**Background**

Small offices, shops and clinics keep a patch panel, a small switch and a router on the wall, open to dust, knocks and curious hands. Our installers want a lockable 9U wall-mount network cabinet for 10-inch gear.

**Goals**

- Take nine units of 10-inch gear: panels 254 mm wide, bodies 222.25 mm wide, fixing columns 236.5 mm apart, EIA-310 upright pattern (unit 44.45 mm) for M6 cage nuts.
- Carry 15 kg of gear spread over the height, its centre of mass up to 150 mm from the wall.
- Leave at least 170 mm behind the panels at every setting, and let the panels move at least 50 mm in depth.
- Status lights can be read with the door shut. The door locks with a key, opens at least 180 degrees, and can be built to either hand from the same parts.
- Cables enter at top and bottom, in bundles up to 50 mm thick. The bottom entry closes when unused and opens by hand.
- Shed 25 W without a fan, at no more than 15 K above the room.

**Constraints**

- Overall, with everything that sticks out: at most 360 mm wide, 340 mm deep, 520 mm high.
- Empty mass at most 7 kg, so that one person can hang it.
- It hangs on 8 mm wall screws with heads of 14 to 15 mm.
- Dry, heated rooms; IP20. Anything combustible that closes a cable entry is UL 94 V-0.
- Every panel and mounting rail reads 0.1 ohm or less to one earth point for an M6 lug.
- 3,000 a year.
- The maker is an enclosure firm with laser cutting, punching, folding, roll forming, welding, machining, painting and assembly. Its suppliers offer castings, extrusions, mouldings, pressings, plating, glass, rubber, locks and fasteners.

**Design reasoning**

**Where the depth and height go**

I start from the gear. Nine units are 400 mm high. I add about 11.5 mm at each end and a 20 mm lip above and below the door, which makes a body 463 mm high. The panels are 254 mm wide, and a body 312 mm wide leaves room beside them for the door's pivots and the flanges it shuts against.

For depth I need 170 mm behind the panels, 50 mm of adjustment and room in front for plugs. A 300 mm body does it. The rails' front faces stand 72 mm from the front in the middle setting, and two more screw positions move them 32 mm either way. The rearmost setting still leaves 195 mm to the wall plate, or 193 mm over the plates at its keyholes.

I rate the cabinet at 20 kg of gear, a third above the brief. With about 6.4 kg of cabinet that is 259 N at about 150 mm from the wall.

**A body that has to close around its door**

The simplest body is one deep tub with a door on the front. It loses twice. Ordinary brake punches do not reach down between walls 300 mm deep. And I want fixed pivot pins at the top and bottom of the door, with too little lift for the door to come out. Such a door cannot be put into a finished box without sprung pins or loose hinge parts.

So I split the body near mid-depth. The rear is a tub 132 mm deep, folded from one blank, its corners closed by riveted tabs. The front is two sides and two trays, one tray as floor and the same part turned over as roof. The roof goes on after the door and traps the upper pin. The two sides are also one part. Each tray has pivot holes at both ends of its lip and each side has buffer holes, so either hand comes from the same pieces.

The tub laps 21 mm inside the sides, with two M4 screws a side. A stepped tongue on each tray lies 14 mm inside the tub. Folded and painted sheet scatters, so I leave at least 0.9 mm above and below the tub's roof and floor, and slope the tongue's end as a lead-in. At the lap screws, pads pressed 0.6 mm inward close the gap locally.

All panels are 0.8 mm DC01 steel with one inside bend radius. Sheet of 1.2 mm would be stiffer, but over about 0.66 m² it adds 0.66 × 0.4 × 7.85 = 2.1 kg and takes the cabinet to about 8.5 kg, past the limit. At 3,000 a year, panels this large do not justify their own press dies. They are turret punched, folded, spot welded where needed and powder coated. That asks for relieved corners, and for holes and forms clear of the bends.

**Hanging on thin sheet**

The back has four keyholes, 210 × 378 mm apart. The 16 mm eye passes a 15 mm head, and the 8.5 mm slot leaves a 14 mm head about 2.7 mm of lap each side. The cabinet tips about its lower edge, some 430 mm below the upper screws, so each upper screw pulls 259 × 150 / 430 / 2 = 45 N.

That is little for a screw but a lot for flat 0.8 mm sheet at the edge of a slot. There I estimate 195 to 240 MPa, against a yield that can be as low as 140 MPa. Beads pressed beside the keyholes would bring it down to 100 to 135 MPa, but 140 / 135 leaves only 4% in hand at worst, too little for a load that can fall on someone.

So each upper keyhole gets a steel plate of 60 × 72 × 2.5 mm with the same keyhole, welded inside the back. Its lower end leans on the wall through the sheet, and its upper end stops 3 mm below the roof. Over the 28 mm from screw to roof the pull bends the plate with 45 × 28 = 1,260 N mm, or 24 MPa in the 51.5 mm beside the slot. Leaning on the wall 48 mm below the screw, the plate also adds 1,260 / 48 = 26 N to the screw's own pull. That makes about 71 N, still little for a screw. The last 4 mm of thin sheet above it sees 45 × 4 / (60 × 0.8² / 6) = 28 MPa, a fifth of the lowest yield. That estimate has to be proved by a load test on samples. The two plates add 0.16 kg.

**Rails**

Each rail is an angle of 1.5 mm galvanised sheet with 27 square holes of 9.5 mm. Their columns are 236.5 mm apart, and the rails stand 222.8 mm apart for the 222.25 mm gear. Galvanised sheet needs no paint, so gear and cage nuts sit on bare metal. Each rail hangs on two screws 395 mm apart, in drawn collars tapped M4. A rail carries 98 N, or 49 N down on each screw. With the rails forward, the gear's overhang adds about 23 N fore and aft. Together that is 54 N, and 54 / (4 × 0.8) = 17 MPa of bearing in the side.

**Glass held at two corners**

The lights must show. A steel door with a window needs a folded frame and a bonded pane. A bare 4 mm polycarbonate pane would save 0.6 kg, but it is about thirty times as flexible as glass, and this pane is held only at two corners and the lock. I choose 4 mm toughened glass, 300 × 412 mm, 1.2 kg, bought drilled.

Each hinge corner sits in a moulded shoe of glass-filled nylon with its own pin. The pane is bedded in elastic polyurethane, and two barbed nylon pegs pass through shoe and glass, so the pane stays if the bond lets go. The pins turn in clip-in acetal bushes in the lips. The lower shoe carries the weight. The door has 2 mm of lift, and the pins reach 8 mm past their collars.

The pin stands 11 mm ahead of the sides. That lets the door swing to 205.7 degrees before the shoes meet the side's corner. With the sides just clear of the shoes it would stop at about 181.

The lock is a standard 19 mm cam lock. Its moulded housing forms the pull and, with a rubber washer behind the pane, keeps metal off the glass. I make the cam myself, because I want a 12-degree ramp on its leading edge that draws the door onto two rubber buffers. Locked, it laps the side's flange by 11 mm.

**Cables, earth and air**

Roof and floor each have an opening of 146 × 70 mm. The roof's gets a bought clip-on brush, so it can stay in use. The floor's gets a moulded ABS V0 cover with two hooks and a finger latch. A screwed plate would need a tool.

Deep gear in the lowest unit can block the reach to a latch that is pushed from inside. So the latch's free leg ends in a tab under the floor, and a fingertip draws it forward from below. The tab is 2.5 mm high and ends just above the body's underside, so it takes no weight when the cabinet is set down. The barb holds by 0.8 mm. Bending the latch that far takes about 0.8 × 2,300 × 3.4 / 1,600 = 3.9 N, with 2,300 MPa for ABS, 3.4 mm⁴ for the section and 1,600 mm³ for the shape of the arch.

Paint insulates, so every body screw bites through a toothed washer on a masked land and threads into a bare rail or a weld nut, whose thread must be masked when its panel is painted. An M6 stud inside the back takes the earth lead.

**Order of assembly**

The floor tray gets its bush. The sides, with their rails already on and the buffers in the right one, are screwed to it. The finished door is stood in the lower bush, and the roof tray, with its own bush, is lowered over the upper pin and screwed on. The tub, with rivets, earth nut, brush and cover fitted, slides in from behind, and the four lap screws close the body.

**What holds and what is still open**

- Gear pattern: met as drawn; 9U, columns 236.5 mm apart, 258 mm between the flanges for 254 mm panels, 222.8 mm between the rails for 222.25 mm bodies. That last 0.55 mm must absorb the scatter of the bends; the first bodies have to be gauged, and the rails' faces narrowed if gear binds.
- Load of 15 kg: to be tested. The body screws have ample margin: those at the laps carry most, about 65 N each, and 65 / (4 × 0.8) = 20 MPa in the sheet against a yield of at least 140. The slots in the back, with their plates welded in, and the rail faces, whose holes lie 36 mm out from the corner, need a load test. One heavy 1U device is harder on a rail than the same mass spread out.
- Depth: met; 193 mm at the worst setting, 64 mm of adjustment.
- Door: met; clear glass, key lock, 205.7 degrees, either hand. Changing hand later means taking off the back and roof.
- Cable entries: size met for 50 mm bundles; 64 mm free past the brush's spine, 70 mm at the floor with the cover off. Opening by hand is to be tested: the tab lies under the floor, where no gear can block the reach, and should need about 4 N, but samples must show the finger force and whether 14 mm to the wall is room enough for a fingertip. The cover opens with the door locked too, and the roof's brush lets a hand in. Whether that keeps out curious hands enough is still for the buyer to say.
- Heat: to be tested. About 0.61 m² of free surface × 4 W/m²K × 15 K gives 37 W.
- Overall size: met; about 319 × 306 × 465 mm over screw heads, pull and brush, against 360 × 340 × 520.
- Mass: met; about 6.4 kg before paint. Paint adds at most 1.3 m² × 0.1 mm × 1.5 g/cm³ = 0.2 kg, which makes 6.6 kg against 7.
- Wall screws: met; 16 mm eyes for heads up to 15 mm, 8.5 mm slots for 8 mm shanks.
- IP20: to be tested. The gaps round the door are under 10 mm, but a brush that parts for a hand may also pass the 12.5 mm probe. If it does, the roof's entry needs a shutter that closes round the cables.
- V-0: not shown yet. Both grades are named V-0, but the rating depends on thickness. The cover's must be listed at 1.2 mm, its thinnest wall, or that wall thickened; the brush's maker must certify the bristles too.
- Earth: 0.1 ohm to be measured on each panel and rail.
- Volume: about 13 a working day, which suits the processes; the maker's capacity is still to be worked out, and nothing is costed.

One weak spot stays open. The door's end stop is only the side's corner, with a leverage of about 20 to 1, so some 20 N at the free edge may begin to bend it. Before release it needs a stop farther from the pin, or a stiffened corner. Two limits I accept. With the rails fully forward only 28 mm remains to the glass, and 12 mm to the cam's screw. There is no gasket, so fine dust gets in. What I do not accept is that a gross overload would dish the back around the upper screws; samples must show whether the heads still hold with the plates in.

design.py (build123d, millimetres) builds the pieces and their assembly, and ends with product, the parts list, where each made piece names the folder of its shop programs. Its other words: bodies: what moves as one, the first standing still; joins: how the copies of a body hold; joints: a tree, each at 0 in the pose drawn; after: joints that move first; holds_by: the pair that keeps a setting, or hand, or load; flexible: thin and springy; stops: copies that meet at the end of a range; order: each copy with the way it comes from, and how far; show: about six seconds of the product at work; stands: false if it is held, hung or bolted down; mounted: what a wall, door or bench holds; set: formed after fitting; carries: the load of its use; yearly: how many are made in a year; spec: the ratings, loads, sizes and flows of such a product; turn: leaves its place by turning.

FILE: design.py
"""Wall-mount network cabinet, 10 inch, 9U: a folded steel body with a lockable glass door."""
from math import asin, atan2, degrees, hypot, radians, tan

from build123d import *


# Body: x runs from the middle, y from the front of the lips, z from the underside
WIDTH, DEPTH, HEIGHT = 312, 300, 463
T = 0.8  # panel sheet; every inside bend radius is one thickness
COAT = 0.1  # room for the powder coat on each face of a screwed lap
RELIEF = 3  # corner relief, from the outside corner
CORNER_R, SMALL_HOLE = 3, 4
SCREW_D, SCREW_L, SCREW_HOLE = 4, 8, 5
SCREW_Z = 10  # screws and rivets along roof and floor, from the outside
NUT_HOLE, NUT_FLATS, NUT_H, NUT_PILOT = 6, 9, 3, 0.5  # DIN 929 M4 weld nuts
TOOTHED_T = 0.5  # a toothed washer on a bare land under each body screw locks it and bonds the panels
SLIP = 0.9  # room for coat and bends above and below the back's roof and floor
LINE_UP = (145, 176)  # x, y of the holes that line a side up with the back

# Side
SIDE_X, SIDE_H = WIDTH / 2 - T - 2 * COAT, HEIGHT - 2 * T - 4 * COAT
SIDE_Y, SIDE_END, FRONT_FLANGE, END_FLANGE = 21, 189, 26, 22
EAR_L = 26  # room for two spot welds
LAP_Y, LAP_PITCH = 179, 202  # screws into the back
PAD_D, PAD_H = 10, 0.6  # they sit in pads, whose slopes lead the back in
BUFFER_X, BUFFER_PITCH, BUFFER_D, BUFFER_L, BUFFER_HOLE = 138, 360, 9, 9.5, 5

# Back: a riveted tub that slides into the sides
BACK_INSET, BACK_D, TAB_H = 2 * T + 2 * COAT + SLIP, 132, 15
BACK_W, BACK_H = 2 * (SIDE_X - T - PAD_H - 2 * COAT), HEIGHT - 2 * BACK_INSET
RIVET_Y, RIVET_HOLE = (195, 278), 3.5  # for 3.2 blind rivets
KEYHOLE_D, KEYHOLE_W, KEYHOLE_L = 16, 8.5, 32  # for 8 mm wall screws with heads of 14 to 15
KEYHOLE_PITCH = (210, 378)
PLATE_W, PLATE_H, PLATE_T = 60, 72, 2.5  # plates inside the upper keyholes carry their pull to the roof
ENTRY_W, ENTRY_L, ENTRY_Y = 146, 70, 251  # cable openings
ENTRY_HOLE = (81, 217)  # x, y of the holes for cable ties beside them
STUD_D, STUD_L, STUD_COLLAR, STUD_WASHER_T, STUD_Z = 6, 12, 1, 0.7, 380  # earth stud inside the right wing

# Tray: the front of roof and floor alike
TRAY_L, TRAY_SCREW_Y = 163, 40
LIP_H, LIP_X = 20, WIDTH / 2 - 1.5 * T
SLIT_X, SLIT_PITCH, SLIT_W, SLIT_L = 118, 8, 2.5, 5
TONGUE_W, TONGUE_Y, TONGUE_END, TONGUE_ANGLE, TONGUE_RISE = 262, 156, 182, 25, BACK_INSET + T + SLIP
TONGUE_KNEE = TONGUE_Y + TONGUE_RISE / tan(radians(TONGUE_ANGLE))
TONGUE_LEAD = 5  # its end still slopes, as a lead-in for the back

# Rail: 10-inch rack, columns 236.5 apart, EIA-310 holes 9.5 square for M6 cage nuts
U, UNITS, U_STEP, COLUMN_X, SQUARE = 44.45, 9, 15.875, 118.25, 9.5
OPENING = 222.8  # as coated; it passes gear of 222.25, with room for the scatter of the bends
U_MARK = (5.3, 0.9)  # tip and half width of the notches in each U's middle hole, shallow for their web
RAIL_T, RAIL_L, RAIL_X, RAIL_Y = 1.5, 426, SIDE_X - T - COAT, 72
RAIL_FACE = RAIL_X - OPENING / 2
RAIL_LEG, COLLAR_H = 30, 1.4  # with drawn and tapped M4 collars
RAIL_SCREW_Y, RAIL_SCREW_PITCH, RAIL_STEP = 91, 395, 32  # a step forward or back sets the depth
RAIL_END_X, RAIL_END_PITCH = (119, 144), 416  # small holes at the ends

# Mouldings
DRAFT, ROOT_R = 0.6, 0.6  # least draft of tall walls; radius at the roots of pins and pockets
SHUT_OFF = 3  # slope of faces beside which mould steel meets steel

# Door
GLASS_W, GLASS_H, GLASS_T, GLASS_EDGE = 300, 412, 4, 0.6
GLASS_Y = 10  # middle of the pane: locked, it squeezes the buffers by 0.5
BUSH_BORE, BUSH_D, BUSH_BARB, BUSH_RIM, BUSH_FLANGE, BUSH_GRIP = 8, 9.6, 10.4, 13, 0.8, 1.1
PIVOT_X, PIVOT_HOLE, PIN_D, PIN_L, PIN_CORE = 143, BUSH_D + 0.2, BUSH_BORE - 0.3, 8, 3.5
SHOE_L, SHOE_H, SHOE_T, SHOE_FLAT, SHOE_NOSE, SHOE_R = 48, 30, 10, 13, 14, 8
SHOE_WALL, SHOE_COLLAR, BOND = 2.5, 1.2, 0.5
PEG_D, PEG_L, PEG_BARB, PEG_HOLE = 4, 9, 4.8, 6  # two barbed pegs through each shoe and the glass hold the pane by form
PEG_BORE = PEG_D + 0.1
PEGS = ((21, 17), (34, 11))  # from the pane's corner, the first as near to it as toughening allows
SHOE_HEEL = GLASS_W / 2 + SHOE_WALL - PIVOT_X  # from the pin to the closed end
SHOE_Z = LIP_H + BUSH_FLANGE + SHOE_COLLAR
PEG_SEATS = [Location((x + PIVOT_X - GLASS_W / 2, SHOE_T / 2 - PEG_L, z + SHOE_WALL), (-90, 0, 0)) for x, z in PEGS]
DOOR_Z = SHOE_Z + SHOE_WALL + GLASS_H / 2  # the door stands on the lower bush, 2 clear of the upper

# Lock: standard cam lock, 19 mm barrel with 16 across the flats
LOCK_X, LOCK_D, LOCK_FLATS, LOCK_L = 112, 19, 16, 20
BEZEL_D, BEZEL_H, PLUG_HEAD = 22, 5, 15
PLUG_D, STOP_T, TAIL = 13, 0.9, 8
GLASS_HOLE, LOCK_NUT_T, CAM_WASHER_T = 24, 3, 1
WASHER_BORE, WASHER_D, WASHER_T = LOCK_D + 0.2, 34, 1.5  # rubber on the glass, steel under the nut
CAM_T, CAM_L, CAM_HUB, CAM_EDGE, CAM_HOLE = 2, 28, 9.5, 5.5, TAIL + 0.2
RAMP_W, RAMP_L, RAMP_ANGLE, RAMP_BEND = 14, 7.5, 12, CAM_EDGE + 0.5  # on the cam's leading edge

# Lock housing, from the lock's axis
HOUSING_NOSE, HOUSING_BOW, HOUSING_R, HOUSING_W, HOUSING_H, HOUSING_EDGE = 19, 3, 8, 50, 7, 0.8
HOUSING_END = GLASS_W / 2 - LOCK_X + 0.5  # inside of the wall that wraps the glass
PULL_T, PULL_H = 2.8, 14
WALL, SLEEVE_D, SLEEVE_L = 2.2, GLASS_HOLE - 1.4, GLASS_T - 0.5
LABEL_W, LABEL_X, LABEL_R, LABEL_T, LABEL_HOLE = 44, 8, 4, 0.5, BEZEL_D + 0.4
LOCK_Y = GLASS_Y - GLASS_T / 2 - HOUSING_H  # seat of the bezel

# Cable cover
COVER_T, COVER_RIM = 2, 4
COVER_EDGE, CATCH_Z = ENTRY_L / 2 - 0.2, T + 0.5  # hooks and latch have this play on the sheet, for its coat
RIB_T, RIB_H, RIB_PITCH = 1.4, 3, (24, 15.5)
HOOK_X, HOOK_W, HOOK_T, HOOK_REACH = 2 * RIB_PITCH[0], 7, 1.6, 1.5
WINDOW = (HOOK_W + 1, HOOK_REACH + 0.5)
LATCH_W, LATCH_L, LATCH_H, LATCH_T = 15, 8, 12, 1.4
BARB_W, LATCH_REACH = 12, 1
LATCH_TAB = BACK_INSET - 0.2  # a fingertip draws it forward from below; it ends just above the body's underside

# Brush strip
SPINE_W, SPINE_H, TUFTS, TUFT_PITCH = 12, 11, 48, 3
JAW_ROOM = 7  # hollow that lets its jaws spring over the coated sheet

BASE = (Align.CENTER, Align.CENTER, Align.MIN)


def bent(*corners, t=T):
    """Section of a sheet whose middle runs through the corners."""
    with BuildSketch() as section:
        with BuildLine():
            FilletPolyline(*corners, radius=1.5 * t)
        trace(line_width=t)
    return section.sketch


def double_d(play=0):
    """Section of the lock barrel, with its flats upright."""
    with BuildSketch() as section:
        Circle(LOCK_D / 2 + play)
        Rectangle(LOCK_FLATS + 2 * play, 2 * LOCK_D, mode=Mode.INTERSECT)
    return section.sketch


def make_back():
    """Origin: middle of the face on the wall. One quarter is drawn and mirrored."""
    x, z, keyhole = BACK_W / 2, BACK_H / 2, (KEYHOLE_PITCH[0] / 2, KEYHOLE_PITCH[1] / 2)
    with BuildPart() as back:
        with BuildSketch():  # wall plate and wing
            add(bent((0, -T / 2), (x - T / 2, -T / 2), (x - T / 2, -BACK_D)))
        extrude(amount=z - 2 * T)
        with BuildSketch(Plane.YZ):  # rear roof
            add(bent((-T / 2, 0), (-T / 2, z - T / 2), (-BACK_D, z - T / 2)))
        extrude(amount=x - RELIEF)
        with BuildSketch(Plane.XZ.offset(RELIEF)):  # its tab, inside the wing
            add(bent((0, z - T / 2), (x - 1.5 * T, z - T / 2), (x - 1.5 * T, z - TAB_H)))
        extrude(amount=BACK_D - RELIEF)
        with Locations((x, 0, z)):
            Box(2 * RELIEF, 2 * RELIEF, 2 * RELIEF, mode=Mode.SUBTRACT)
        with BuildSketch(Plane.XZ):
            with Locations(keyhole):
                Circle(KEYHOLE_D / 2)
                SlotOverall(KEYHOLE_L, KEYHOLE_W, rotation=90)
        extrude(amount=T, mode=Mode.SUBTRACT)
        with BuildSketch(Plane.XY.offset(z)):
            with Locations((0, ENTRY_Y - DEPTH)):
                Rectangle(ENTRY_W, ENTRY_L)
            with Locations(*[(at[0], at[1] - DEPTH) for at in (ENTRY_HOLE, LINE_UP)]):
                Circle(SMALL_HOLE / 2)
        extrude(amount=-T, mode=Mode.SUBTRACT)
        with BuildSketch(Plane.YZ.offset(x)):
            with Locations(*[(y - DEPTH, HEIGHT / 2 - SCREW_Z) for y in RIVET_Y]):
                Circle(RIVET_HOLE / 2)
            with Locations((LAP_Y - DEPTH, LAP_PITCH / 2)):
                Circle(NUT_HOLE / 2)
        extrude(amount=-2 * T, mode=Mode.SUBTRACT)
        mirror(about=Plane.XY)
        mirror(about=Plane.YZ)
    return back.part


def make_keyhole_plate():
    """Origin: middle of the keyhole, on the face that is welded to the back."""
    with BuildPart() as plate:
        with BuildSketch(Plane.XZ):
            RectangleRounded(PLATE_W, PLATE_H, CORNER_R)
            Circle(KEYHOLE_D / 2, mode=Mode.SUBTRACT)
            SlotOverall(KEYHOLE_L, KEYHOLE_W, rotation=90, mode=Mode.SUBTRACT)
        extrude(amount=PLATE_T)
    return plate.part


def make_side():
    """Origin: middle of the outside front corner. Turned over, it is the other side."""
    length, z = SIDE_END - SIDE_Y, SIDE_H / 2
    with BuildPart() as side:
        with BuildSketch():  # wall and front flange
            add(bent((-FRONT_FLANGE, T / 2), (-T / 2, T / 2), (-T / 2, length)))
        extrude(amount=z - RELIEF)
        with BuildSketch(Plane.XZ.offset(-length)):  # flange under the tray
            add(bent((-T / 2, 0), (-T / 2, z - T / 2), (-END_FLANGE, z - T / 2)))
        extrude(amount=length - RELIEF)
        with BuildSketch(Plane.YZ.offset(-END_FLANGE)):  # its ear, spot welded behind the front flange
            add(bent((RELIEF, z - T / 2), (1.5 * T, z - T / 2), (1.5 * T, z - EAR_L)))
        extrude(amount=END_FLANGE - RELIEF)
        for x, mode in ((-T, Mode.ADD), (0, Mode.SUBTRACT)):  # pad, pressed inward
            with Locations(Location((x, LAP_Y - SIDE_Y, LAP_PITCH / 2), (0, -90, 0))):
                Cone(PAD_D / 2 + PAD_H, PAD_D / 2, PAD_H, align=BASE, mode=mode)
        with BuildSketch(Plane.YZ):
            with Locations((RAIL_SCREW_Y - SIDE_Y, RAIL_SCREW_PITCH / 2)), GridLocations(RAIL_STEP, 0, 3, 1):
                Circle(SCREW_HOLE / 2)
            with Locations((LAP_Y - SIDE_Y, LAP_PITCH / 2)):
                Circle(SCREW_HOLE / 2)
            with Locations((TRAY_SCREW_Y - SIDE_Y, HEIGHT / 2 - SCREW_Z)):
                Circle(NUT_HOLE / 2)
        extrude(amount=-T - PAD_H, mode=Mode.SUBTRACT)
        with Locations(Location((BUFFER_X - SIDE_X, 0, BUFFER_PITCH / 2), (90, 0, 0))):
            Hole(BUFFER_HOLE / 2, T)
        with Locations((LINE_UP[0] - SIDE_X, LINE_UP[1] - SIDE_Y, z)):
            Hole(SMALL_HOLE / 2, T)
        mirror(about=Plane.XY)
    return side.part


def make_tray():
    """Origin: middle of the outside front edge, as the floor. Turned over, it is the roof."""
    x, rise, lead = WIDTH / 2, TONGUE_RISE + T / 2, (TONGUE_END - TONGUE_KNEE) * tan(radians(TONGUE_LEAD))
    with BuildPart() as tray:
        with BuildSketch(Plane.XZ.offset(-TRAY_L)):  # plate and side flange
            add(bent((0, T / 2), (x - T / 2, T / 2), (x - T / 2, LIP_H)))
        extrude(amount=TRAY_L)
        Box(WIDTH, 2 * RELIEF, 2 * RELIEF, mode=Mode.SUBTRACT)
        with BuildSketch(Plane.YZ):  # boxed lip
            add(bent((RELIEF, T / 2), (T / 2, T / 2), (T / 2, LIP_H - T / 2), (LIP_H, LIP_H - T / 2)))
        extrude(amount=x - RELIEF)
        with Locations((0, 0, RELIEF)):
            Box(LIP_X, T, LIP_H - 2 * RELIEF, align=Align.MIN)
        with BuildSketch(Plane.XZ.offset(-LIP_H)):  # ear that closes the lip, with one spot weld to the flange
            add(bent((x - RELIEF, LIP_H - T / 2), (x - 1.5 * T, LIP_H - T / 2), (x - 1.5 * T, LIP_H - TAB_H)))
        extrude(amount=LIP_H - RELIEF)
        with Locations((0, TONGUE_Y - RELIEF, 0)):
            Box(TONGUE_W / 2 + RELIEF, TRAY_L, T, align=Align.MIN, mode=Mode.SUBTRACT)
        with BuildSketch(Plane.YZ):  # tongue, stepped to lie inside the back
            add(bent((TONGUE_Y - RELIEF, T / 2), (TONGUE_Y, T / 2), (TONGUE_KNEE, rise), (TONGUE_END, rise + lead)))
        extrude(amount=TONGUE_W / 2)
        fillet(tray.faces().sort_by(Axis.Y)[-1].edges().sort_by(Axis.X)[-1], CORNER_R)
        with Locations((SLIT_X, 0, 0)), GridLocations(SLIT_PITCH, 0, 3, 1):
            Box(SLIT_W, 2 * SLIT_L, 2 * SLIT_L, mode=Mode.SUBTRACT)
        with Locations((PIVOT_X, GLASS_Y, LIP_H)):
            Hole(PIVOT_HOLE / 2, T)
        with Locations(Location((x, TRAY_SCREW_Y, SCREW_Z), (0, 90, 0))):
            Hole(SCREW_HOLE / 2, T)
        mirror(about=Plane.YZ)
    return tray.part


def make_rail():
    """Origin: middle of the outside corner. The middle hole of each U is notched."""
    notch = [(SQUARE / 2, -U_MARK[1]), (U_MARK[0], 0), (SQUARE / 2, U_MARK[1])]
    with BuildPart() as rail:
        with BuildSketch():
            add(bent((-RAIL_FACE, RAIL_T / 2), (-RAIL_T / 2, RAIL_T / 2), (-RAIL_T / 2, RAIL_LEG), t=RAIL_T))
        extrude(amount=RAIL_L / 2, both=True)
        fillet(rail.edges().filter_by(Axis.Y).group_by(Axis.X)[0], CORNER_R)
        with BuildSketch(Plane.XZ):
            with Locations((COLUMN_X - RAIL_X, 0)), GridLocations(0, U, 1, UNITS):
                Polygon(*notch, *[(-x, -z) for x, z in notch])
                with GridLocations(0, U_STEP, 1, 3):
                    Rectangle(SQUARE, SQUARE)
            with Locations(*[(x - RAIL_X, 0) for x in RAIL_END_X]), GridLocations(0, RAIL_END_PITCH, 1, 2):
                Circle(SMALL_HOLE / 2)
        extrude(amount=-RAIL_T, mode=Mode.SUBTRACT)
        with Locations(Location((-RAIL_T, RAIL_SCREW_Y - RAIL_Y, 0), (0, -90, 0))), GridLocations(RAIL_SCREW_PITCH, 0, 2, 1):
            Cylinder((SCREW_D + RAIL_T) / 2, COLLAR_H, align=BASE)
            Cylinder(SCREW_D / 2, 4 * RAIL_T, mode=Mode.SUBTRACT)
    return rail.part


def shoe_outline():
    """The shoe seen from the front, left open at its heel."""
    nose = SHOE_L - SHOE_HEEL
    with BuildSketch() as outline:
        Polygon((-SHOE_L, 0), (nose - SHOE_NOSE * tan(radians(SHUT_OFF)), 0), (nose, SHOE_NOSE),
                (SHOE_FLAT - SHOE_HEEL, SHOE_H), (-SHOE_L, SHOE_H), align=None)
        fillet(outline.vertices().group_by(Axis.Y)[-1].sort_by(Axis.X)[-1], SHOE_R)
    return outline.sketch


def make_pivot_shoe():
    """Origin: root of the pivot. The same shoe serves both corners, so the upper one shows its pegs in front."""
    pocket_end = SHOE_WALL - SHOE_HEEL - BOND
    with BuildPart() as shoe:
        with BuildSketch():
            with Locations((SHOE_L - SHOE_HEEL, 0)):
                RectangleRounded(2 * SHOE_L, SHOE_T, SHOE_WALL)
        extrude(amount=SHOE_H, taper=-DRAFT)
        with BuildSketch(Plane.XZ):
            add(shoe_outline())
        extrude(amount=SHOE_T, both=True, mode=Mode.INTERSECT)
        with BuildSketch(Plane.XY.offset(SHOE_WALL)):  # pocket for the glass
            with Locations((pocket_end + SHOE_L, 0)):
                RectangleRounded(2 * SHOE_L, GLASS_T + 2 * BOND, BOND + GLASS_EDGE + 0.2)
        extrude(amount=SHOE_H, taper=-DRAFT, mode=Mode.SUBTRACT)
        pocket_floor = shoe.faces().filter_by(Plane.XY).sort_by(Axis.Z)[1]
        fillet(pocket_floor.edges().sort_by(Axis.X)[:-1], BOND + GLASS_EDGE)  # it centres the pane by its ground edge
        with Locations(*PEG_SEATS):
            Cylinder(PEG_BORE / 2, SHOE_T, align=BASE, mode=Mode.SUBTRACT)
        with BuildSketch():  # thrust collar and hollow pin
            SlotOverall(BUSH_RIM, SHOE_T - 0.2)
        extrude(amount=-SHOE_COLLAR)
        with Locations((0, 0, -SHOE_COLLAR - PIN_L)):
            Cone(PIN_D / 2 - PIN_L * tan(radians(DRAFT)), PIN_D / 2, PIN_L, align=BASE)
        fillet(shoe.edges(Select.LAST).filter_by(GeomType.CIRCLE).sort_by(Axis.Z)[-1], ROOT_R)
        chamfer(shoe.edges().sort_by(Axis.Z)[0], 0.8)
        with BuildSketch(Plane.XY.offset(-SHOE_COLLAR - PIN_L)):
            Circle(PIN_CORE / 2)
        extrude(amount=PIN_L + SHOE_COLLAR, taper=DRAFT, mode=Mode.SUBTRACT)
    return shoe.part


def housing_outline():
    """The lock housing seen from the front, with its bowed nose."""
    start, end, half = HOUSING_BOW - HOUSING_NOSE, HOUSING_END + WALL, HOUSING_W / 2
    with BuildSketch() as outline:
        with BuildLine():
            Polyline((start, -half), (end, -half), (end, half), (start, half))
            ThreePointArc((start, half), (-HOUSING_NOSE, 0), (start, -half))
        make_face()
        fillet(outline.vertices().group_by(Axis.X)[0], HOUSING_R)
    return outline.sketch


def make_lock_housing():
    """Origin: the lock's axis on the face of the glass; z points away from the door."""
    end, taper = HOUSING_END + WALL, 1.5
    with BuildPart() as housing:
        with BuildSketch():
            add(housing_outline())
        extrude(amount=HOUSING_H, taper=taper)
        with BuildSketch():  # pull lip
            with Locations((end - PULL_T / 2, 0)):
                Rectangle(PULL_T, HOUSING_W)
        extrude(amount=PULL_H, taper=taper)
        fillet(housing.edges().filter_by(Axis.Y).group_by(Axis.Z)[-2], 2)
        fillet(housing.edges().filter_by(Axis.Y).group_by(Axis.Z)[-1], 0.9)
        fillet(housing.faces().filter_by(Plane.XY).sort_by(Axis.Z)[1].edges().sort_by(Axis.X)[:-1], HOUSING_EDGE)
        with BuildSketch():  # wall round the edge of the glass
            with Locations((end - WALL / 2, 0)):
                Rectangle(WALL, HOUSING_W)
        extrude(amount=-GLASS_T - 1, taper=taper)
        with BuildSketch():  # hollow between ribs that bear on the glass
            add(housing_outline())
            offset(amount=-WALL)
            Circle(SLEEVE_D / 2 + 0.2, mode=Mode.SUBTRACT)
            Rectangle(4 * HOUSING_W, RIB_T, mode=Mode.SUBTRACT)
            Rectangle(RIB_T, 2 * HOUSING_W, mode=Mode.SUBTRACT)
            offset(amount=-2 * ROOT_R)
            offset(amount=2 * ROOT_R)
        extrude(amount=HOUSING_H - LABEL_T - WALL, taper=taper, mode=Mode.SUBTRACT)
        fillet(housing.edges(Select.LAST).group_by(Axis.Z)[-1], ROOT_R)
        with Locations((0, 0, -SLEEVE_L)):  # sleeve in the hole of the glass
            Cone(SLEEVE_D / 2 - 0.1, SLEEVE_D / 2, SLEEVE_L, align=BASE)
        with BuildSketch(Plane.XY.offset(-SLEEVE_L)):
            add(double_d(0.2))
        extrude(amount=SLEEVE_L + HOUSING_H + 1, taper=DRAFT, mode=Mode.SUBTRACT)
        with BuildSketch(Plane.XY.offset(HOUSING_H)):
            with Locations((LABEL_X, 0)):
                RectangleRounded(LABEL_W + 0.4, LABEL_W + 0.4, LABEL_R + 0.2)
            Circle(BEZEL_D / 2, mode=Mode.SUBTRACT)
        extrude(amount=-LABEL_T, mode=Mode.SUBTRACT)
    return housing.part


def make_label_plate():
    """The self-adhesive plate in the face of the lock housing, without its print."""
    with BuildPart() as label:
        with BuildSketch():
            with Locations((LABEL_X, 0)):
                RectangleRounded(LABEL_W, LABEL_W, LABEL_R)
            Circle(LABEL_HOLE / 2, mode=Mode.SUBTRACT)
        extrude(amount=LABEL_T)
    return label.part

def make_cam():
    """Origin: the lock's axis. The ramp meets the side's flange first and draws the door onto its buffers."""
    tip = Vector(-RAMP_BEND, CAM_T / 2) + Vector(-RAMP_L, 0).rotate(Axis.Z, -RAMP_ANGLE)
    with BuildPart() as cam:
        with BuildSketch():
            with Locations((0, -CAM_EDGE)):
                Rectangle(CAM_L, CAM_EDGE + CAM_HUB, align=Align.MIN)
            Circle(CAM_HUB)
            Rectangle(CAM_HOLE, CAM_HOLE, mode=Mode.SUBTRACT)
        extrude(amount=CAM_T)
        with BuildSketch(Plane.YZ.offset(CAM_L)):
            add(bent((0, CAM_T / 2), (-RAMP_BEND, CAM_T / 2), tip, t=CAM_T))
        extrude(amount=-RAMP_W)
        corners = cam.edges().filter_by(lambda e: abs(e.length - CAM_T) < 0.01 and e.center().X > CAM_HUB).group_by(Axis.Y)
        fillet(corners[0] + corners[-1], CORNER_R)
    return cam.part

def make_cable_cover():
    """Origin: middle of the opening, on the outside of the sheet. Hooks at the front, latch at the rear."""
    edge, latch_y, lean = COVER_EDGE, COVER_EDGE - LATCH_L / 2, RIB_H * tan(radians(1))
    with BuildPart() as cover:
        with BuildSketch():
            RectangleRounded(ENTRY_W + 2 * COVER_RIM, ENTRY_L + 2 * COVER_RIM, CORNER_R)
        extrude(amount=-COVER_T, taper=1)
        with BuildSketch():
            with GridLocations(0, RIB_PITCH[1], 1, 4):
                Rectangle(ENTRY_W - 0.6, RIB_T)
        extrude(amount=RIB_H, taper=1)
        with GridLocations(RIB_PITCH[0], 0, 5, 1):  # cross ribs, sloped at their ends
            Wedge(RIB_T, RIB_H, 2 * edge, lean, RIB_H, RIB_T - lean, 2 * edge - RIB_H,
                  rotation=(90, 0, 0), align=(Align.CENTER, Align.MIN, Align.CENTER))
        with BuildSketch(Plane.YZ.offset(HOOK_X), Plane.YZ.offset(-HOOK_X)):
            Polygon((-edge, 0), (HOOK_T - edge, 0), (HOOK_T - edge, RIB_H), (-edge - HOOK_REACH / 2, RIB_H),
                    (-edge - HOOK_REACH, RIB_H - 1), (-edge - HOOK_REACH, CATCH_Z), (-edge, CATCH_Z), align=None)
        extrude(amount=HOOK_W / 2, both=True)
        with Locations((0, -edge - WINDOW[1] / 2, -COVER_T)), GridLocations(2 * HOOK_X, 0, 2, 1):
            Box(*WINDOW, COVER_T, align=BASE, mode=Mode.SUBTRACT)  # windows under the hooks
        with Locations((0, edge + LATCH_T, 0)):  # notch in which the latch springs
            Box(LATCH_W + 2, 2 * LATCH_L, 2 * RIB_H, mode=Mode.SUBTRACT)
        with BuildSketch():  # latch: a springy arch with a barb on its free leg
            with Locations((0, latch_y)):
                Rectangle(LATCH_W, LATCH_L)
        extrude(amount=LATCH_H, taper=SHUT_OFF)
        fillet(cover.edges().filter_by(Axis.X).group_by(Axis.Z)[-1], LATCH_T + 0.6)
        with BuildSketch(Plane.YZ) as arch:
            with Locations((latch_y, 0)):
                Trapezoid(LATCH_L - 2 * LATCH_T, LATCH_H - LATCH_T, 90 - SHUT_OFF, align=(Align.CENTER, Align.MIN))
            fillet(arch.vertices().group_by(Axis.Y)[-1], 0.6)
        extrude(amount=LATCH_W / 2, both=True, mode=Mode.SUBTRACT)
        with BuildSketch(Plane.YZ):
            Polygon((edge - 0.5, CATCH_Z), (edge + LATCH_REACH, CATCH_Z), (edge + LATCH_REACH, CATCH_Z + 0.5),
                    (edge - 0.5, CATCH_Z + RIB_H), align=None)
            Polygon((edge - LATCH_T + 0.1, -LATCH_TAB), (edge - 0.1, -LATCH_TAB), (edge, 0), (edge - LATCH_T, 0), align=None)  # finger tab
        extrude(amount=BARB_W / 2, both=True)
    return cover.part


def make_glass():
    """Toughened, with ground edges. Origin: its middle."""
    with BuildPart() as glass:
        Box(GLASS_W, GLASS_T, GLASS_H)
        chamfer(glass.edges(), GLASS_EDGE)
        with BuildSketch(Plane.XZ):
            with Locations((LOCK_X, 0)):
                Circle(GLASS_HOLE / 2)
            with Locations(*[(x - GLASS_W / 2, end * (GLASS_H / 2 - z)) for x, z in PEGS for end in (-1, 1)]):
                Circle(PEG_HOLE / 2)
        extrude(amount=GLASS_T, both=True, mode=Mode.SUBTRACT)
    return glass.part


def make_lock_barrel():
    """Origin: seat of the bezel; z points into the cabinet."""
    with BuildPart() as barrel:
        with BuildSketch():
            add(double_d())
        extrude(amount=LOCK_L)
        with Locations((0, 0, -BEZEL_H)):
            Cone(BEZEL_D / 2 - 2, BEZEL_D / 2, BEZEL_H, align=BASE)
        with BuildSketch(Plane.XY.offset(LOCK_L)):  # lug that ends the plug's quarter turn
            add(double_d())
            Rectangle(LOCK_D, LOCK_D, align=(Align.MIN, Align.MAX), mode=Mode.INTERSECT)
        extrude(amount=STOP_T - 0.1)
        Cylinder(PLUG_D / 2 + 0.05, 3 * LOCK_L, mode=Mode.SUBTRACT)
        with Locations((0, 0, -BEZEL_H)):
            Cylinder(PLUG_HEAD / 2 + 0.1, 2.1, align=BASE, mode=Mode.SUBTRACT)
    return barrel.part


def make_lock_plug():
    """With its keyway, its half-round stop plate and the square for the cam."""
    with BuildPart() as plug:
        with Locations((0, 0, -BEZEL_H)):
            Cylinder(PLUG_D / 2, BEZEL_H + LOCK_L + STOP_T, align=BASE)
            Cylinder(PLUG_HEAD / 2, 2, align=BASE)
            Box(1.8, 8, BEZEL_H, align=BASE, mode=Mode.SUBTRACT)
        with BuildSketch(Plane.XY.offset(LOCK_L)):
            Circle(PLUG_HEAD / 2)
            split(bisect_by=Plane.ZX)
        extrude(amount=STOP_T)
        with Locations((0, 0, LOCK_L + STOP_T)):
            Box(TAIL, TAIL, CAM_T - 0.2, align=BASE)
        with Locations((0, 0, LOCK_L + STOP_T + CAM_T)):
            Hole(SCREW_D / 2, SCREW_L + 2)
    return plug.part


def make_nut(bore, flats, height):
    with BuildPart() as nut:
        with BuildSketch():
            RegularPolygon(flats / 2, 6, major_radius=False, rotation=30)
            Circle(bore / 2, mode=Mode.SUBTRACT)
        extrude(amount=height)
    return nut.part


def make_weld_nut():
    """Origin: its seat on the sheet, in whose hole its pilot stands."""
    with BuildPart() as nut:
        add(make_nut(SCREW_D, NUT_FLATS, NUT_H))
        with Locations((0, 0, -NUT_PILOT)):
            add(make_washer(SCREW_D, NUT_HOLE - 0.2, NUT_PILOT))
    return nut.part


def make_washer(bore, outside, thickness, teeth=0):
    with BuildPart() as washer:
        Cylinder(outside / 2, thickness, align=BASE)
        Hole(bore / 2)
        if teeth:
            with PolarLocations(outside / 2, teeth):
                Box(outside / 5, outside / 8, thickness, align=BASE, mode=Mode.SUBTRACT)
    return washer.part


def make_earth_stud():
    """Origin: the face that is welded on. The earth lead's lug goes on its collar, under washer and nut."""
    with BuildPart() as stud:
        Cylinder(STUD_D, STUD_COLLAR, align=BASE)
        Cylinder(STUD_D / 2, STUD_COLLAR + STUD_L, align=BASE)
    return stud.part


def make_rivet():
    """A blind rivet as set through wing and tab. Origin: under its head."""
    with BuildPart() as rivet:
        with BuildSketch(Plane.XZ):
            shank = RIVET_HOLE / 2
            Polygon((0, -6), (1.4, -6), (1.6, -3.5), (2.5, -2.5), (2.5, -2 * T), (shank, -2 * T), (shank, 0),
                    (3.25, 0), (2.5, 0.8), (0.9, 1.1), (0.9, 0), (0, 0), align=None)
        revolve(axis=Axis.Z)
    return rivet.part


def make_peg():
    """Origin: its tip, in the shoe's far cheek. Its fins spring open behind the near one."""
    r, waist, fin, grip = PEG_D / 2, PEG_D / 2 - 0.5, PEG_BARB / 2, PEG_L - SHOE_WALL
    with BuildPart() as peg:
        with BuildSketch(Plane.XZ):
            fins = [at for z in (grip - 2, grip) for at in ((waist, z - 1.2), (fin, z - 0.2), (fin, z), (waist, z - 0.5))]
            Polygon((0, 0), (r - 0.3, 0), (r, 0.3), (r, SHOE_WALL), *fins, (r, grip + 0.2), (r, PEG_L), (0, PEG_L), align=None)
        revolve(axis=Axis.Z)
    return peg.part


def make_screw():
    """ISO 7045 pan head with a cross recess."""
    with BuildPart() as screw:
        Cylinder(4, 3.1, align=BASE)
        fillet(screw.edges().sort_by(Axis.Z)[-1], 1.7)
        with Locations((0, 0, -SCREW_L)):
            Cylinder(SCREW_D / 2, SCREW_L, align=BASE)
        chamfer(screw.edges().sort_by(Axis.Z)[0], 0.45)
        with Locations((0, 0, 3.1)), PolarLocations(0, 2, angular_range=180):
            Box(4.2, 0.9, 3.6, mode=Mode.SUBTRACT)
    return screw.part


def make_buffer():
    """Origin: its seat on the flange, behind which its barb springs open."""
    with BuildPart() as buffer:
        with BuildSketch(Plane.XZ):
            neck = BUFFER_HOLE / 2
            Polygon((0, -5), (neck - 1, -5), (neck + 0.6, -T - 0.1), (neck, -T - 0.1), (neck, 0),
                    (BUFFER_D / 2, 0), (BUFFER_D / 2, BUFFER_L), (0, BUFFER_L), align=None)
        revolve(axis=Axis.Z)
    return buffer.part


def make_pivot_bush():
    """A slit clip bush. Origin: the underside of its flange."""
    with BuildPart() as bush:
        with BuildSketch(Plane.XZ):
            bore, neck = BUSH_BORE / 2, BUSH_D / 2
            Polygon((bore, -3), (neck - 0.2, -3), (BUSH_BARB / 2, -BUSH_GRIP), (neck, -BUSH_GRIP), (neck, 0),
                    (BUSH_RIM / 2, 0), (BUSH_RIM / 2, BUSH_FLANGE), (bore + ROOT_R, BUSH_FLANGE),
                    (bore, BUSH_FLANGE - ROOT_R), align=None)
        revolve(axis=Axis.Z)
        with Locations((0, neck, 0)):
            Box(2, BUSH_D, BUSH_D, mode=Mode.SUBTRACT)
    return bush.part


def make_brush_strip():
    """Origin: middle of the opening's rear edge, on the outside of the roof, which its spine grips."""
    with BuildPart() as brush:
        with Locations((0, 0, -1)):
            Box(ENTRY_W - 1, SPINE_W, SPINE_H)
        fillet(brush.edges().filter_by(Axis.X), 2)
        with BuildSketch(Plane.YZ):  # seat for the coated edge, hollow, lips and a flared mouth
            jaw = [(0, T + 2 * COAT), (1, T + 2 * COAT), (1, JAW_ROOM), (4, JAW_ROOM), (4, T), (5, T), (SPINE_W / 2, 3 * T)]
            Polygon(*[(y, (-gap - T) / 2) for y, gap in jaw], *[(y, (gap - T) / 2) for y, gap in reversed(jaw)], align=None)
        extrude(amount=ENTRY_W / 2, both=True, mode=Mode.SUBTRACT)
        with Locations((0, -SPINE_W / 4, -T - 0.2)), GridLocations(TUFT_PITCH, 0, TUFTS, 1):  # the bristles in tufts
            Box(TUFT_PITCH - 0.4, ENTRY_L - SPINE_W / 4, 2.5, align=(Align.CENTER, Align.MAX, Align.MAX))
    return brush.part


# The door is fully open when the shoes meet the corner of the left side. This only ends the swing: a hard push bends the corner.
REACH = (SIDE_X - 2 * T - PIVOT_X, SIDE_Y + 2 * T - GLASS_Y)
DOOR_OPEN = round(180 + degrees(atan2(REACH[1], REACH[0]) - asin((2 * T + SHOE_T / 2 + 0.25) / hypot(*REACH))), 1)

if __name__ == "__main__":
    side, tray, rail, shoe, bush = make_side(), make_tray(), make_rail(), make_pivot_shoe(), make_pivot_bush()
    screw, toothed, weld_nut = make_screw(), make_washer(4.3, 8, TOOTHED_T, teeth=8), make_weld_nut()
    rivet, buffer, peg, washer = make_rivet(), make_buffer(), make_peg(), make_washer(WASHER_BORE, WASHER_D, WASHER_T)
    plate = make_keyhole_plate()
    middle = Pos(0, 0, HEIGHT / 2)
    hands = [middle, middle * Rot(0, 180, 0)]  # right, left
    shoes = [Location((-PIVOT_X, GLASS_Y, DOOR_Z), (a, 0, 0)) * Pos(0, 0, SHOE_Z - DOOR_Z) for a in (0, 180)]
    lock = Location((LOCK_X, LOCK_Y, DOOR_Z), (-90, 0, 0))
    behind_glass, cam_seat = lock * Pos(0, 0, HOUSING_H + GLASS_T), lock * Pos(0, 0, LOCK_L + STOP_T)
    stud = Location((BACK_W / 2 - T, ENTRY_Y, STUD_Z), (0, -90, 0))

    def seats(x, ys, pitch, facing=90):
        """Places on both sides, in pairs about mid-height."""
        return [hand * Location((x, y, z), (0, facing, 0)) for hand in hands for y in ys for z in (-pitch / 2, pitch / 2)]

    ends = HEIGHT - 2 * SCREW_Z
    heads = seats(SIDE_X, [RAIL_SCREW_Y], RAIL_SCREW_PITCH) + seats(SIDE_X - PAD_H, [LAP_Y], LAP_PITCH) + seats(WIDTH / 2, [TRAY_SCREW_Y], ends)
    nuts = seats(BACK_W / 2 - T, [LAP_Y], LAP_PITCH, -90) + seats(SIDE_X - T, [TRAY_SCREW_Y], ends, -90)

    assembly = Compound(children=[
        middle * Pos(0, DEPTH, 0) * make_back(),  # Back-1
        *[middle * Pos(x * KEYHOLE_PITCH[0] / 2, DEPTH - T, KEYHOLE_PITCH[1] / 2) * plate for x in (-1, 1)],  # Keyhole plate
        *[hand * Pos(SIDE_X, SIDE_Y, 0) * side for hand in hands],  # Side
        *[hand * Pos(0, 0, -HEIGHT / 2) * tray for hand in hands],  # Tray
        *[hand * Pos(RAIL_X, RAIL_Y, 0) * rail for hand in hands],  # Rail
        *[at * rivet for at in seats(BACK_W / 2, RIVET_Y, ends)],  # Rivet
        *[at * weld_nut for at in nuts],  # Weld nut
        *[at * toothed for at in heads],  # Toothed washer
        *[at * Pos(0, 0, TOOTHED_T) * screw for at in heads],  # Screw
        stud * make_earth_stud(),  # Earth stud-1
        stud * Pos(0, 0, STUD_COLLAR) * make_washer(6.4, 11, STUD_WASHER_T, teeth=8),  # Earth washer-1
        stud * Pos(0, 0, STUD_COLLAR + STUD_WASHER_T) * make_nut(STUD_D, 10, 5.2),  # Earth nut-1
        *[middle * Location((BUFFER_X, SIDE_Y, z * BUFFER_PITCH / 2), (90, 0, 0)) * buffer for z in (-1, 1)],  # Buffer
        Location((-PIVOT_X, GLASS_Y, LIP_H)) * bush,  # Pivot bush-1
        Location((-PIVOT_X, GLASS_Y, HEIGHT - LIP_H), (0, 180, 0)) * bush,  # Pivot bush-2
        Location((0, ENTRY_Y, BACK_INSET)) * make_cable_cover(),  # Cable cover-1
        Location((0, ENTRY_Y + ENTRY_L / 2, HEIGHT - BACK_INSET)) * make_brush_strip(),  # Brush strip-1
        Location((0, GLASS_Y, DOOR_Z)) * make_glass(),  # Glass-1
        *[at * shoe for at in shoes],  # Pivot shoe
        *[at * seat * peg for at in shoes for seat in PEG_SEATS],  # Peg
        lock * Location((0, 0, HOUSING_H), (180, 0, 0)) * make_lock_housing(),  # Lock housing-1
        lock * make_label_plate(),  # Label plate-1
        lock * make_lock_barrel(),  # Lock barrel-1
        lock * make_lock_plug(),  # Lock plug-1
        behind_glass * washer,  # Glass washer-1
        behind_glass * Pos(0, 0, WASHER_T) * washer,  # Nut washer-1
        behind_glass * Pos(0, 0, 2 * WASHER_T) * make_nut(LOCK_D, 22, LOCK_NUT_T),  # Lock nut-1
        cam_seat * make_cam(),  # Cam-1
        cam_seat * Pos(0, 0, CAM_T) * make_washer(4.3, 12, CAM_WASHER_T),  # Cam washer-1
        cam_seat * Pos(0, 0, CAM_T + CAM_WASHER_T) * screw,  # Screw-13
    ])

RIGHT, LEFT, FRONT, REAR, UP, DOWN = [1, 0, 0], [-1, 0, 0], [0, -1, 0], [0, 1, 0], [0, 0, 1], [0, 0, -1]
CAM_LOCK = "wafer cam lock 19 x 20, quarter turn"  # its keys come loose in a bag


def put(names, way, travel=20):
    return {"put": names, "from": way, "travel": travel}


def copies(piece, numbers):
    return [f"{piece}-{n}" for n in numbers]


def drive(numbers, way):
    """Screws 1 to 4 hold the rails, 5 to 8 the laps, 9 to 12 the trays; tightened to 1.5 N m."""
    return [put(copies("Toothed washer", numbers), way), put(copies("Screw", numbers), way)]


product = {
    "name": "Wall-mount network cabinet, 10 inch, 9U",
    "yearly": 3000,
    "pieces": {
        "Back": {"folder": "back", "material": "steel DC01", "finish": "black paint"},
        "Keyhole plate": {"folder": "keyhole_plate", "material": "steel DC01", "finish": "black paint"},
        "Side": {"folder": "side", "material": "steel DC01", "finish": "black paint"},
        "Tray": {"folder": "tray", "material": "steel DC01", "finish": "black paint"},
        "Rail": {"folder": "rail", "material": "galvanised steel DX51D", "finish": "zinc steel"},
        "Cam": {"folder": "cam", "material": "steel DC01", "finish": "zinc steel"},
        "Pivot shoe": {"folder": "pivot_shoe", "material": "PA6-GF30", "finish": "black plastic"},
        "Lock housing": {"folder": "lock_housing", "material": "ABS", "finish": "black plastic"},
        "Label plate": {"folder": "label_plate", "material": "PET", "finish": "white plastic"},
        "Cable cover": {"folder": "cable_cover", "material": "ABS V0", "finish": "dark grey plastic"},
        "Glass": {"bought": f"toughened glass {GLASS_W} x {GLASS_H} x {GLASS_T}, drilled", "material": "glass", "finish": "clear"},
        "Lock barrel": {"bought": CAM_LOCK, "material": "zinc", "finish": "chrome",
                        "threads": [{"male": True, "d": LOCK_D, "pitch": 1, "from": [0, 0, 1], "to": [0, 0, LOCK_L]}]},
        "Lock plug": {"bought": CAM_LOCK, "material": "zinc", "finish": "chrome",
                      "threads": [{"male": False, "d": SCREW_D, "pitch": 0.7, "from": [0, 0, LOCK_L + STOP_T + CAM_T - 0.2],
                                   "to": [0, 0, LOCK_L + STOP_T + CAM_T - SCREW_L - 1]}]},
        "Lock nut": {"bought": "cam lock nut M19x1", "material": "steel", "finish": "zinc steel",
                     "threads": [{"male": False, "d": LOCK_D, "pitch": 1, "from": [0, 0, 0], "to": [0, 0, LOCK_NUT_T]}]},
        "Glass washer": {"bought": f"rubber washer {WASHER_BORE} x {WASHER_D} x {WASHER_T}", "material": "rubber EPDM", "finish": "black rubber"},
        "Nut washer": {"bought": f"steel washer {WASHER_BORE} x {WASHER_D} x {WASHER_T}", "material": "steel", "finish": "zinc steel"},
        "Cam washer": {"bought": "large washer DIN 9021 M4", "material": "steel", "finish": "zinc steel"},
        "Screw": {"bought": f"ISO7045 M{SCREW_D}x{SCREW_L}", "finish": "blackened steel"},
        "Toothed washer": {"bought": "toothed lock washer DIN 6797 A 4.3", "material": "spring steel", "finish": "blackened steel"},
        "Weld nut": {"bought": "weld nut DIN 929 M4", "material": "mild steel S235", "finish": "black paint",
                     "threads": [{"male": False, "d": SCREW_D, "pitch": 0.7, "from": [0, 0, -NUT_PILOT], "to": [0, 0, NUT_H]}]},
        "Rivet": {"bought": "blind rivet ISO 15979 3.2 x 6", "material": "steel", "finish": "blackened steel", "set": True},
        "Earth stud": {"bought": f"weld-on earth stud M{STUD_D}x{STUD_L} with collar", "material": "stainless steel 304", "finish": "stainless steel",
                       "threads": [{"male": True, "d": STUD_D, "pitch": 1, "from": [0, 0, STUD_COLLAR], "to": [0, 0, STUD_COLLAR + STUD_L]}]},
        "Earth washer": {"bought": "toothed lock washer DIN 6797 A 6.4", "material": "spring steel", "finish": "zinc steel"},
        "Earth nut": {"bought": f"ISO4032 M{STUD_D}", "finish": "zinc steel"},
        "Peg": {"bought": f"fir-tree nylon pin {PEG_D} x {PEG_L}", "material": "PA6", "finish": "black plastic"},
        "Buffer": {"bought": "push-in rubber buffer 9 x 9.5", "material": "rubber EPDM", "finish": "dark grey rubber"},
        "Pivot bush": {"bought": f"slit clip bush {BUSH_BORE} x {BUSH_D}", "material": "acetal (POM)", "finish": "black plastic", "flexible": True},
        "Brush strip": {"bought": "clip-on brush strip 145 x 70 for sheet of 0.8 to 1.2", "material": "PA6 V0", "finish": "black plastic", "grams": 20},
    },
    "bodies": {
        "cabinet": ["Back-1"],
        "door": ["Glass-1", "Pivot shoe-1", "Pivot shoe-2", *copies("Peg", [1, 2, 3, 4]), "Lock housing-1", "Label plate-1",
                 "Lock barrel-1", "Glass washer-1", "Nut washer-1", "Lock nut-1"],
        "plug": ["Lock plug-1", "Cam-1", "Cam washer-1", "Screw-13"],
    },
    "joins": [
        *[[name, "Back-1", "weld"] for name in copies("Weld nut", [1, 2, 3, 4]) + copies("Keyhole plate", [1, 2]) + ["Earth stud-1"]],  # projection welds, before coating
        *[[name, "Side-1", "weld"] for name in copies("Weld nut", [5, 6])],
        *[[name, "Side-2", "weld"] for name in copies("Weld nut", [7, 8])],
        *[[name, "Back-1", "stake"] for name in copies("Rivet", range(1, 9))],
        ["Pivot shoe-1", "Glass-1", "glue"], ["Pivot shoe-2", "Glass-1", "glue"],  # bedded in elastic polyurethane on primer
        *[[name, "Pivot shoe-1", "snap"] for name in copies("Peg", [1, 2])],
        *[[name, "Pivot shoe-2", "snap"] for name in copies("Peg", [3, 4])],
        ["Screw-13", "Lock plug-1", "glue"],  # thread locker
        ["Label plate-1", "Lock housing-1", "glue"],  # self-adhesive
        ["Pivot bush-1", "Tray-1", "snap"], ["Pivot bush-2", "Tray-2", "snap"],
        ["Buffer-1", "Side-1", "snap"], ["Buffer-2", "Side-1", "snap"],
        ["Cable cover-1", "Back-1", "snap"], ["Brush strip-1", "Back-1", "clamp"],  # the spine is a bought clip
    ],
    "joints": [
        {"name": "door", "type": "hinge", "on": "cabinet", "moves": "door", "at": [-PIVOT_X, GLASS_Y, DOOR_Z], "axis": DOWN,
         "range": [0, DOOR_OPEN], "after": {"lock": 90}},
        {"name": "lock", "type": "hinge", "on": "door", "moves": "plug", "at": [LOCK_X, LOCK_Y, DOOR_Z], "axis": REAR,
         "range": [0, 90], "holds_by": ["Lock plug-1", "Lock barrel-1"]},  # by the sprung wafers between them
    ],
    "stops": [
        {"joint": "door", "at": 0, "between": ["Glass-1", "Buffer-1"]},  # both buffers bear
        {"joint": "door", "at": DOOR_OPEN, "between": ["Pivot shoe-1", "Side-2"]},  # both shoes bear
        {"joint": "lock", "at": 0, "between": ["Lock plug-1", "Lock barrel-1"]},
        {"joint": "lock", "at": 90, "between": ["Lock plug-1", "Lock barrel-1"]},
    ],

    "order": [
        put(["Tray-1"], UP), put(["Pivot bush-1"], UP),
        {"group": "right side", "steps": [put(["Side-1"], RIGHT), put(copies("Weld nut", [5, 6]), LEFT), put(["Rail-1"], LEFT),
                                          *drive([1, 2], RIGHT), put(["Buffer-1", "Buffer-2"], FRONT)]},
        put(["@right side"], UP, 30), *drive([9], RIGHT),
        {"group": "left side", "steps": [put(["Side-2"], LEFT), put(copies("Weld nut", [7, 8]), RIGHT), put(["Rail-2"], RIGHT),
                                         *drive([3, 4], LEFT)]},
        put(["@left side"], UP, 30), *drive([12], LEFT),
        {"group": "door", "steps": [put(["Glass-1"], UP), put(["Pivot shoe-1"], DOWN, 35), put(["Pivot shoe-2"], UP, 35),
                                    put(copies("Peg", [1, 2]), REAR), put(copies("Peg", [3, 4]), FRONT),
                                    put(["Lock housing-1"], FRONT), put(["Label plate-1"], FRONT),
                                    put(["Lock barrel-1", "Lock plug-1"], FRONT, 35),
                                    *[put([name], REAR) for name in ("Glass washer-1", "Nut washer-1", "Lock nut-1", "Cam-1", "Cam washer-1", "Screw-13")]]},
        {"put": ["@door"], "path": [[0, 0, 10], [-24, 0, 0], [0, -40, 0]]},
        {"group": "roof", "steps": [put(["Tray-2"], UP), put(["Pivot bush-2"], DOWN)]},
        put(["@roof"], UP, 30), *drive([10], RIGHT), *drive([11], LEFT),
        {"group": "back", "steps": [put(["Back-1"], REAR), put(copies("Keyhole plate", [1, 2]), FRONT),
                                    put(["Weld nut-1", "Weld nut-2", "Earth stud-1"], LEFT), put(copies("Weld nut", [3, 4]), RIGHT),
                                    put(copies("Rivet", [1, 2, 3, 4]), RIGHT), put(copies("Rivet", [5, 6, 7, 8]), LEFT),
                                    put(["Earth washer-1"], LEFT), put(["Earth nut-1"], LEFT),
                                    {"put": ["Brush strip-1"], "path": [[0, -8, 0], [0, 0, -20], [0, -130, 0]]},
                                    {"put": ["Cable cover-1"], "turn": {"at": [0, ENTRY_Y - ENTRY_L / 2, BACK_INSET], "axis": LEFT, "angle": 12},
                                     "path": [[0, 3, -0.6], [0, 0, -20]]}]},
        put(["@back"], REAR, 40), *drive([5, 6], RIGHT), *drive([7, 8], LEFT),
    ],
    "show": [{"move": {"lock": 90}, "seconds": 0.8}, {"move": {"door": 130}, "seconds": 2.2},
             {"move": {"door": 0}, "seconds": 2.2}, {"move": {"lock": 0}, "seconds": 0.8}],
    "stands": False,

    "mounted": ["Back-1"],  # on four wall screws
    "carries": [{"on": ["Rail-1", "Rail-2"], "newtons": 200}],
    "spec": {"size": [WIDTH, DEPTH, HEIGHT], "grams": 6400, "ip": 20, "rated_kg": 20,  # on the wall, with the load at mid-depth
             "mates": [["Rail-1", "rack 10 9U"]]},
}
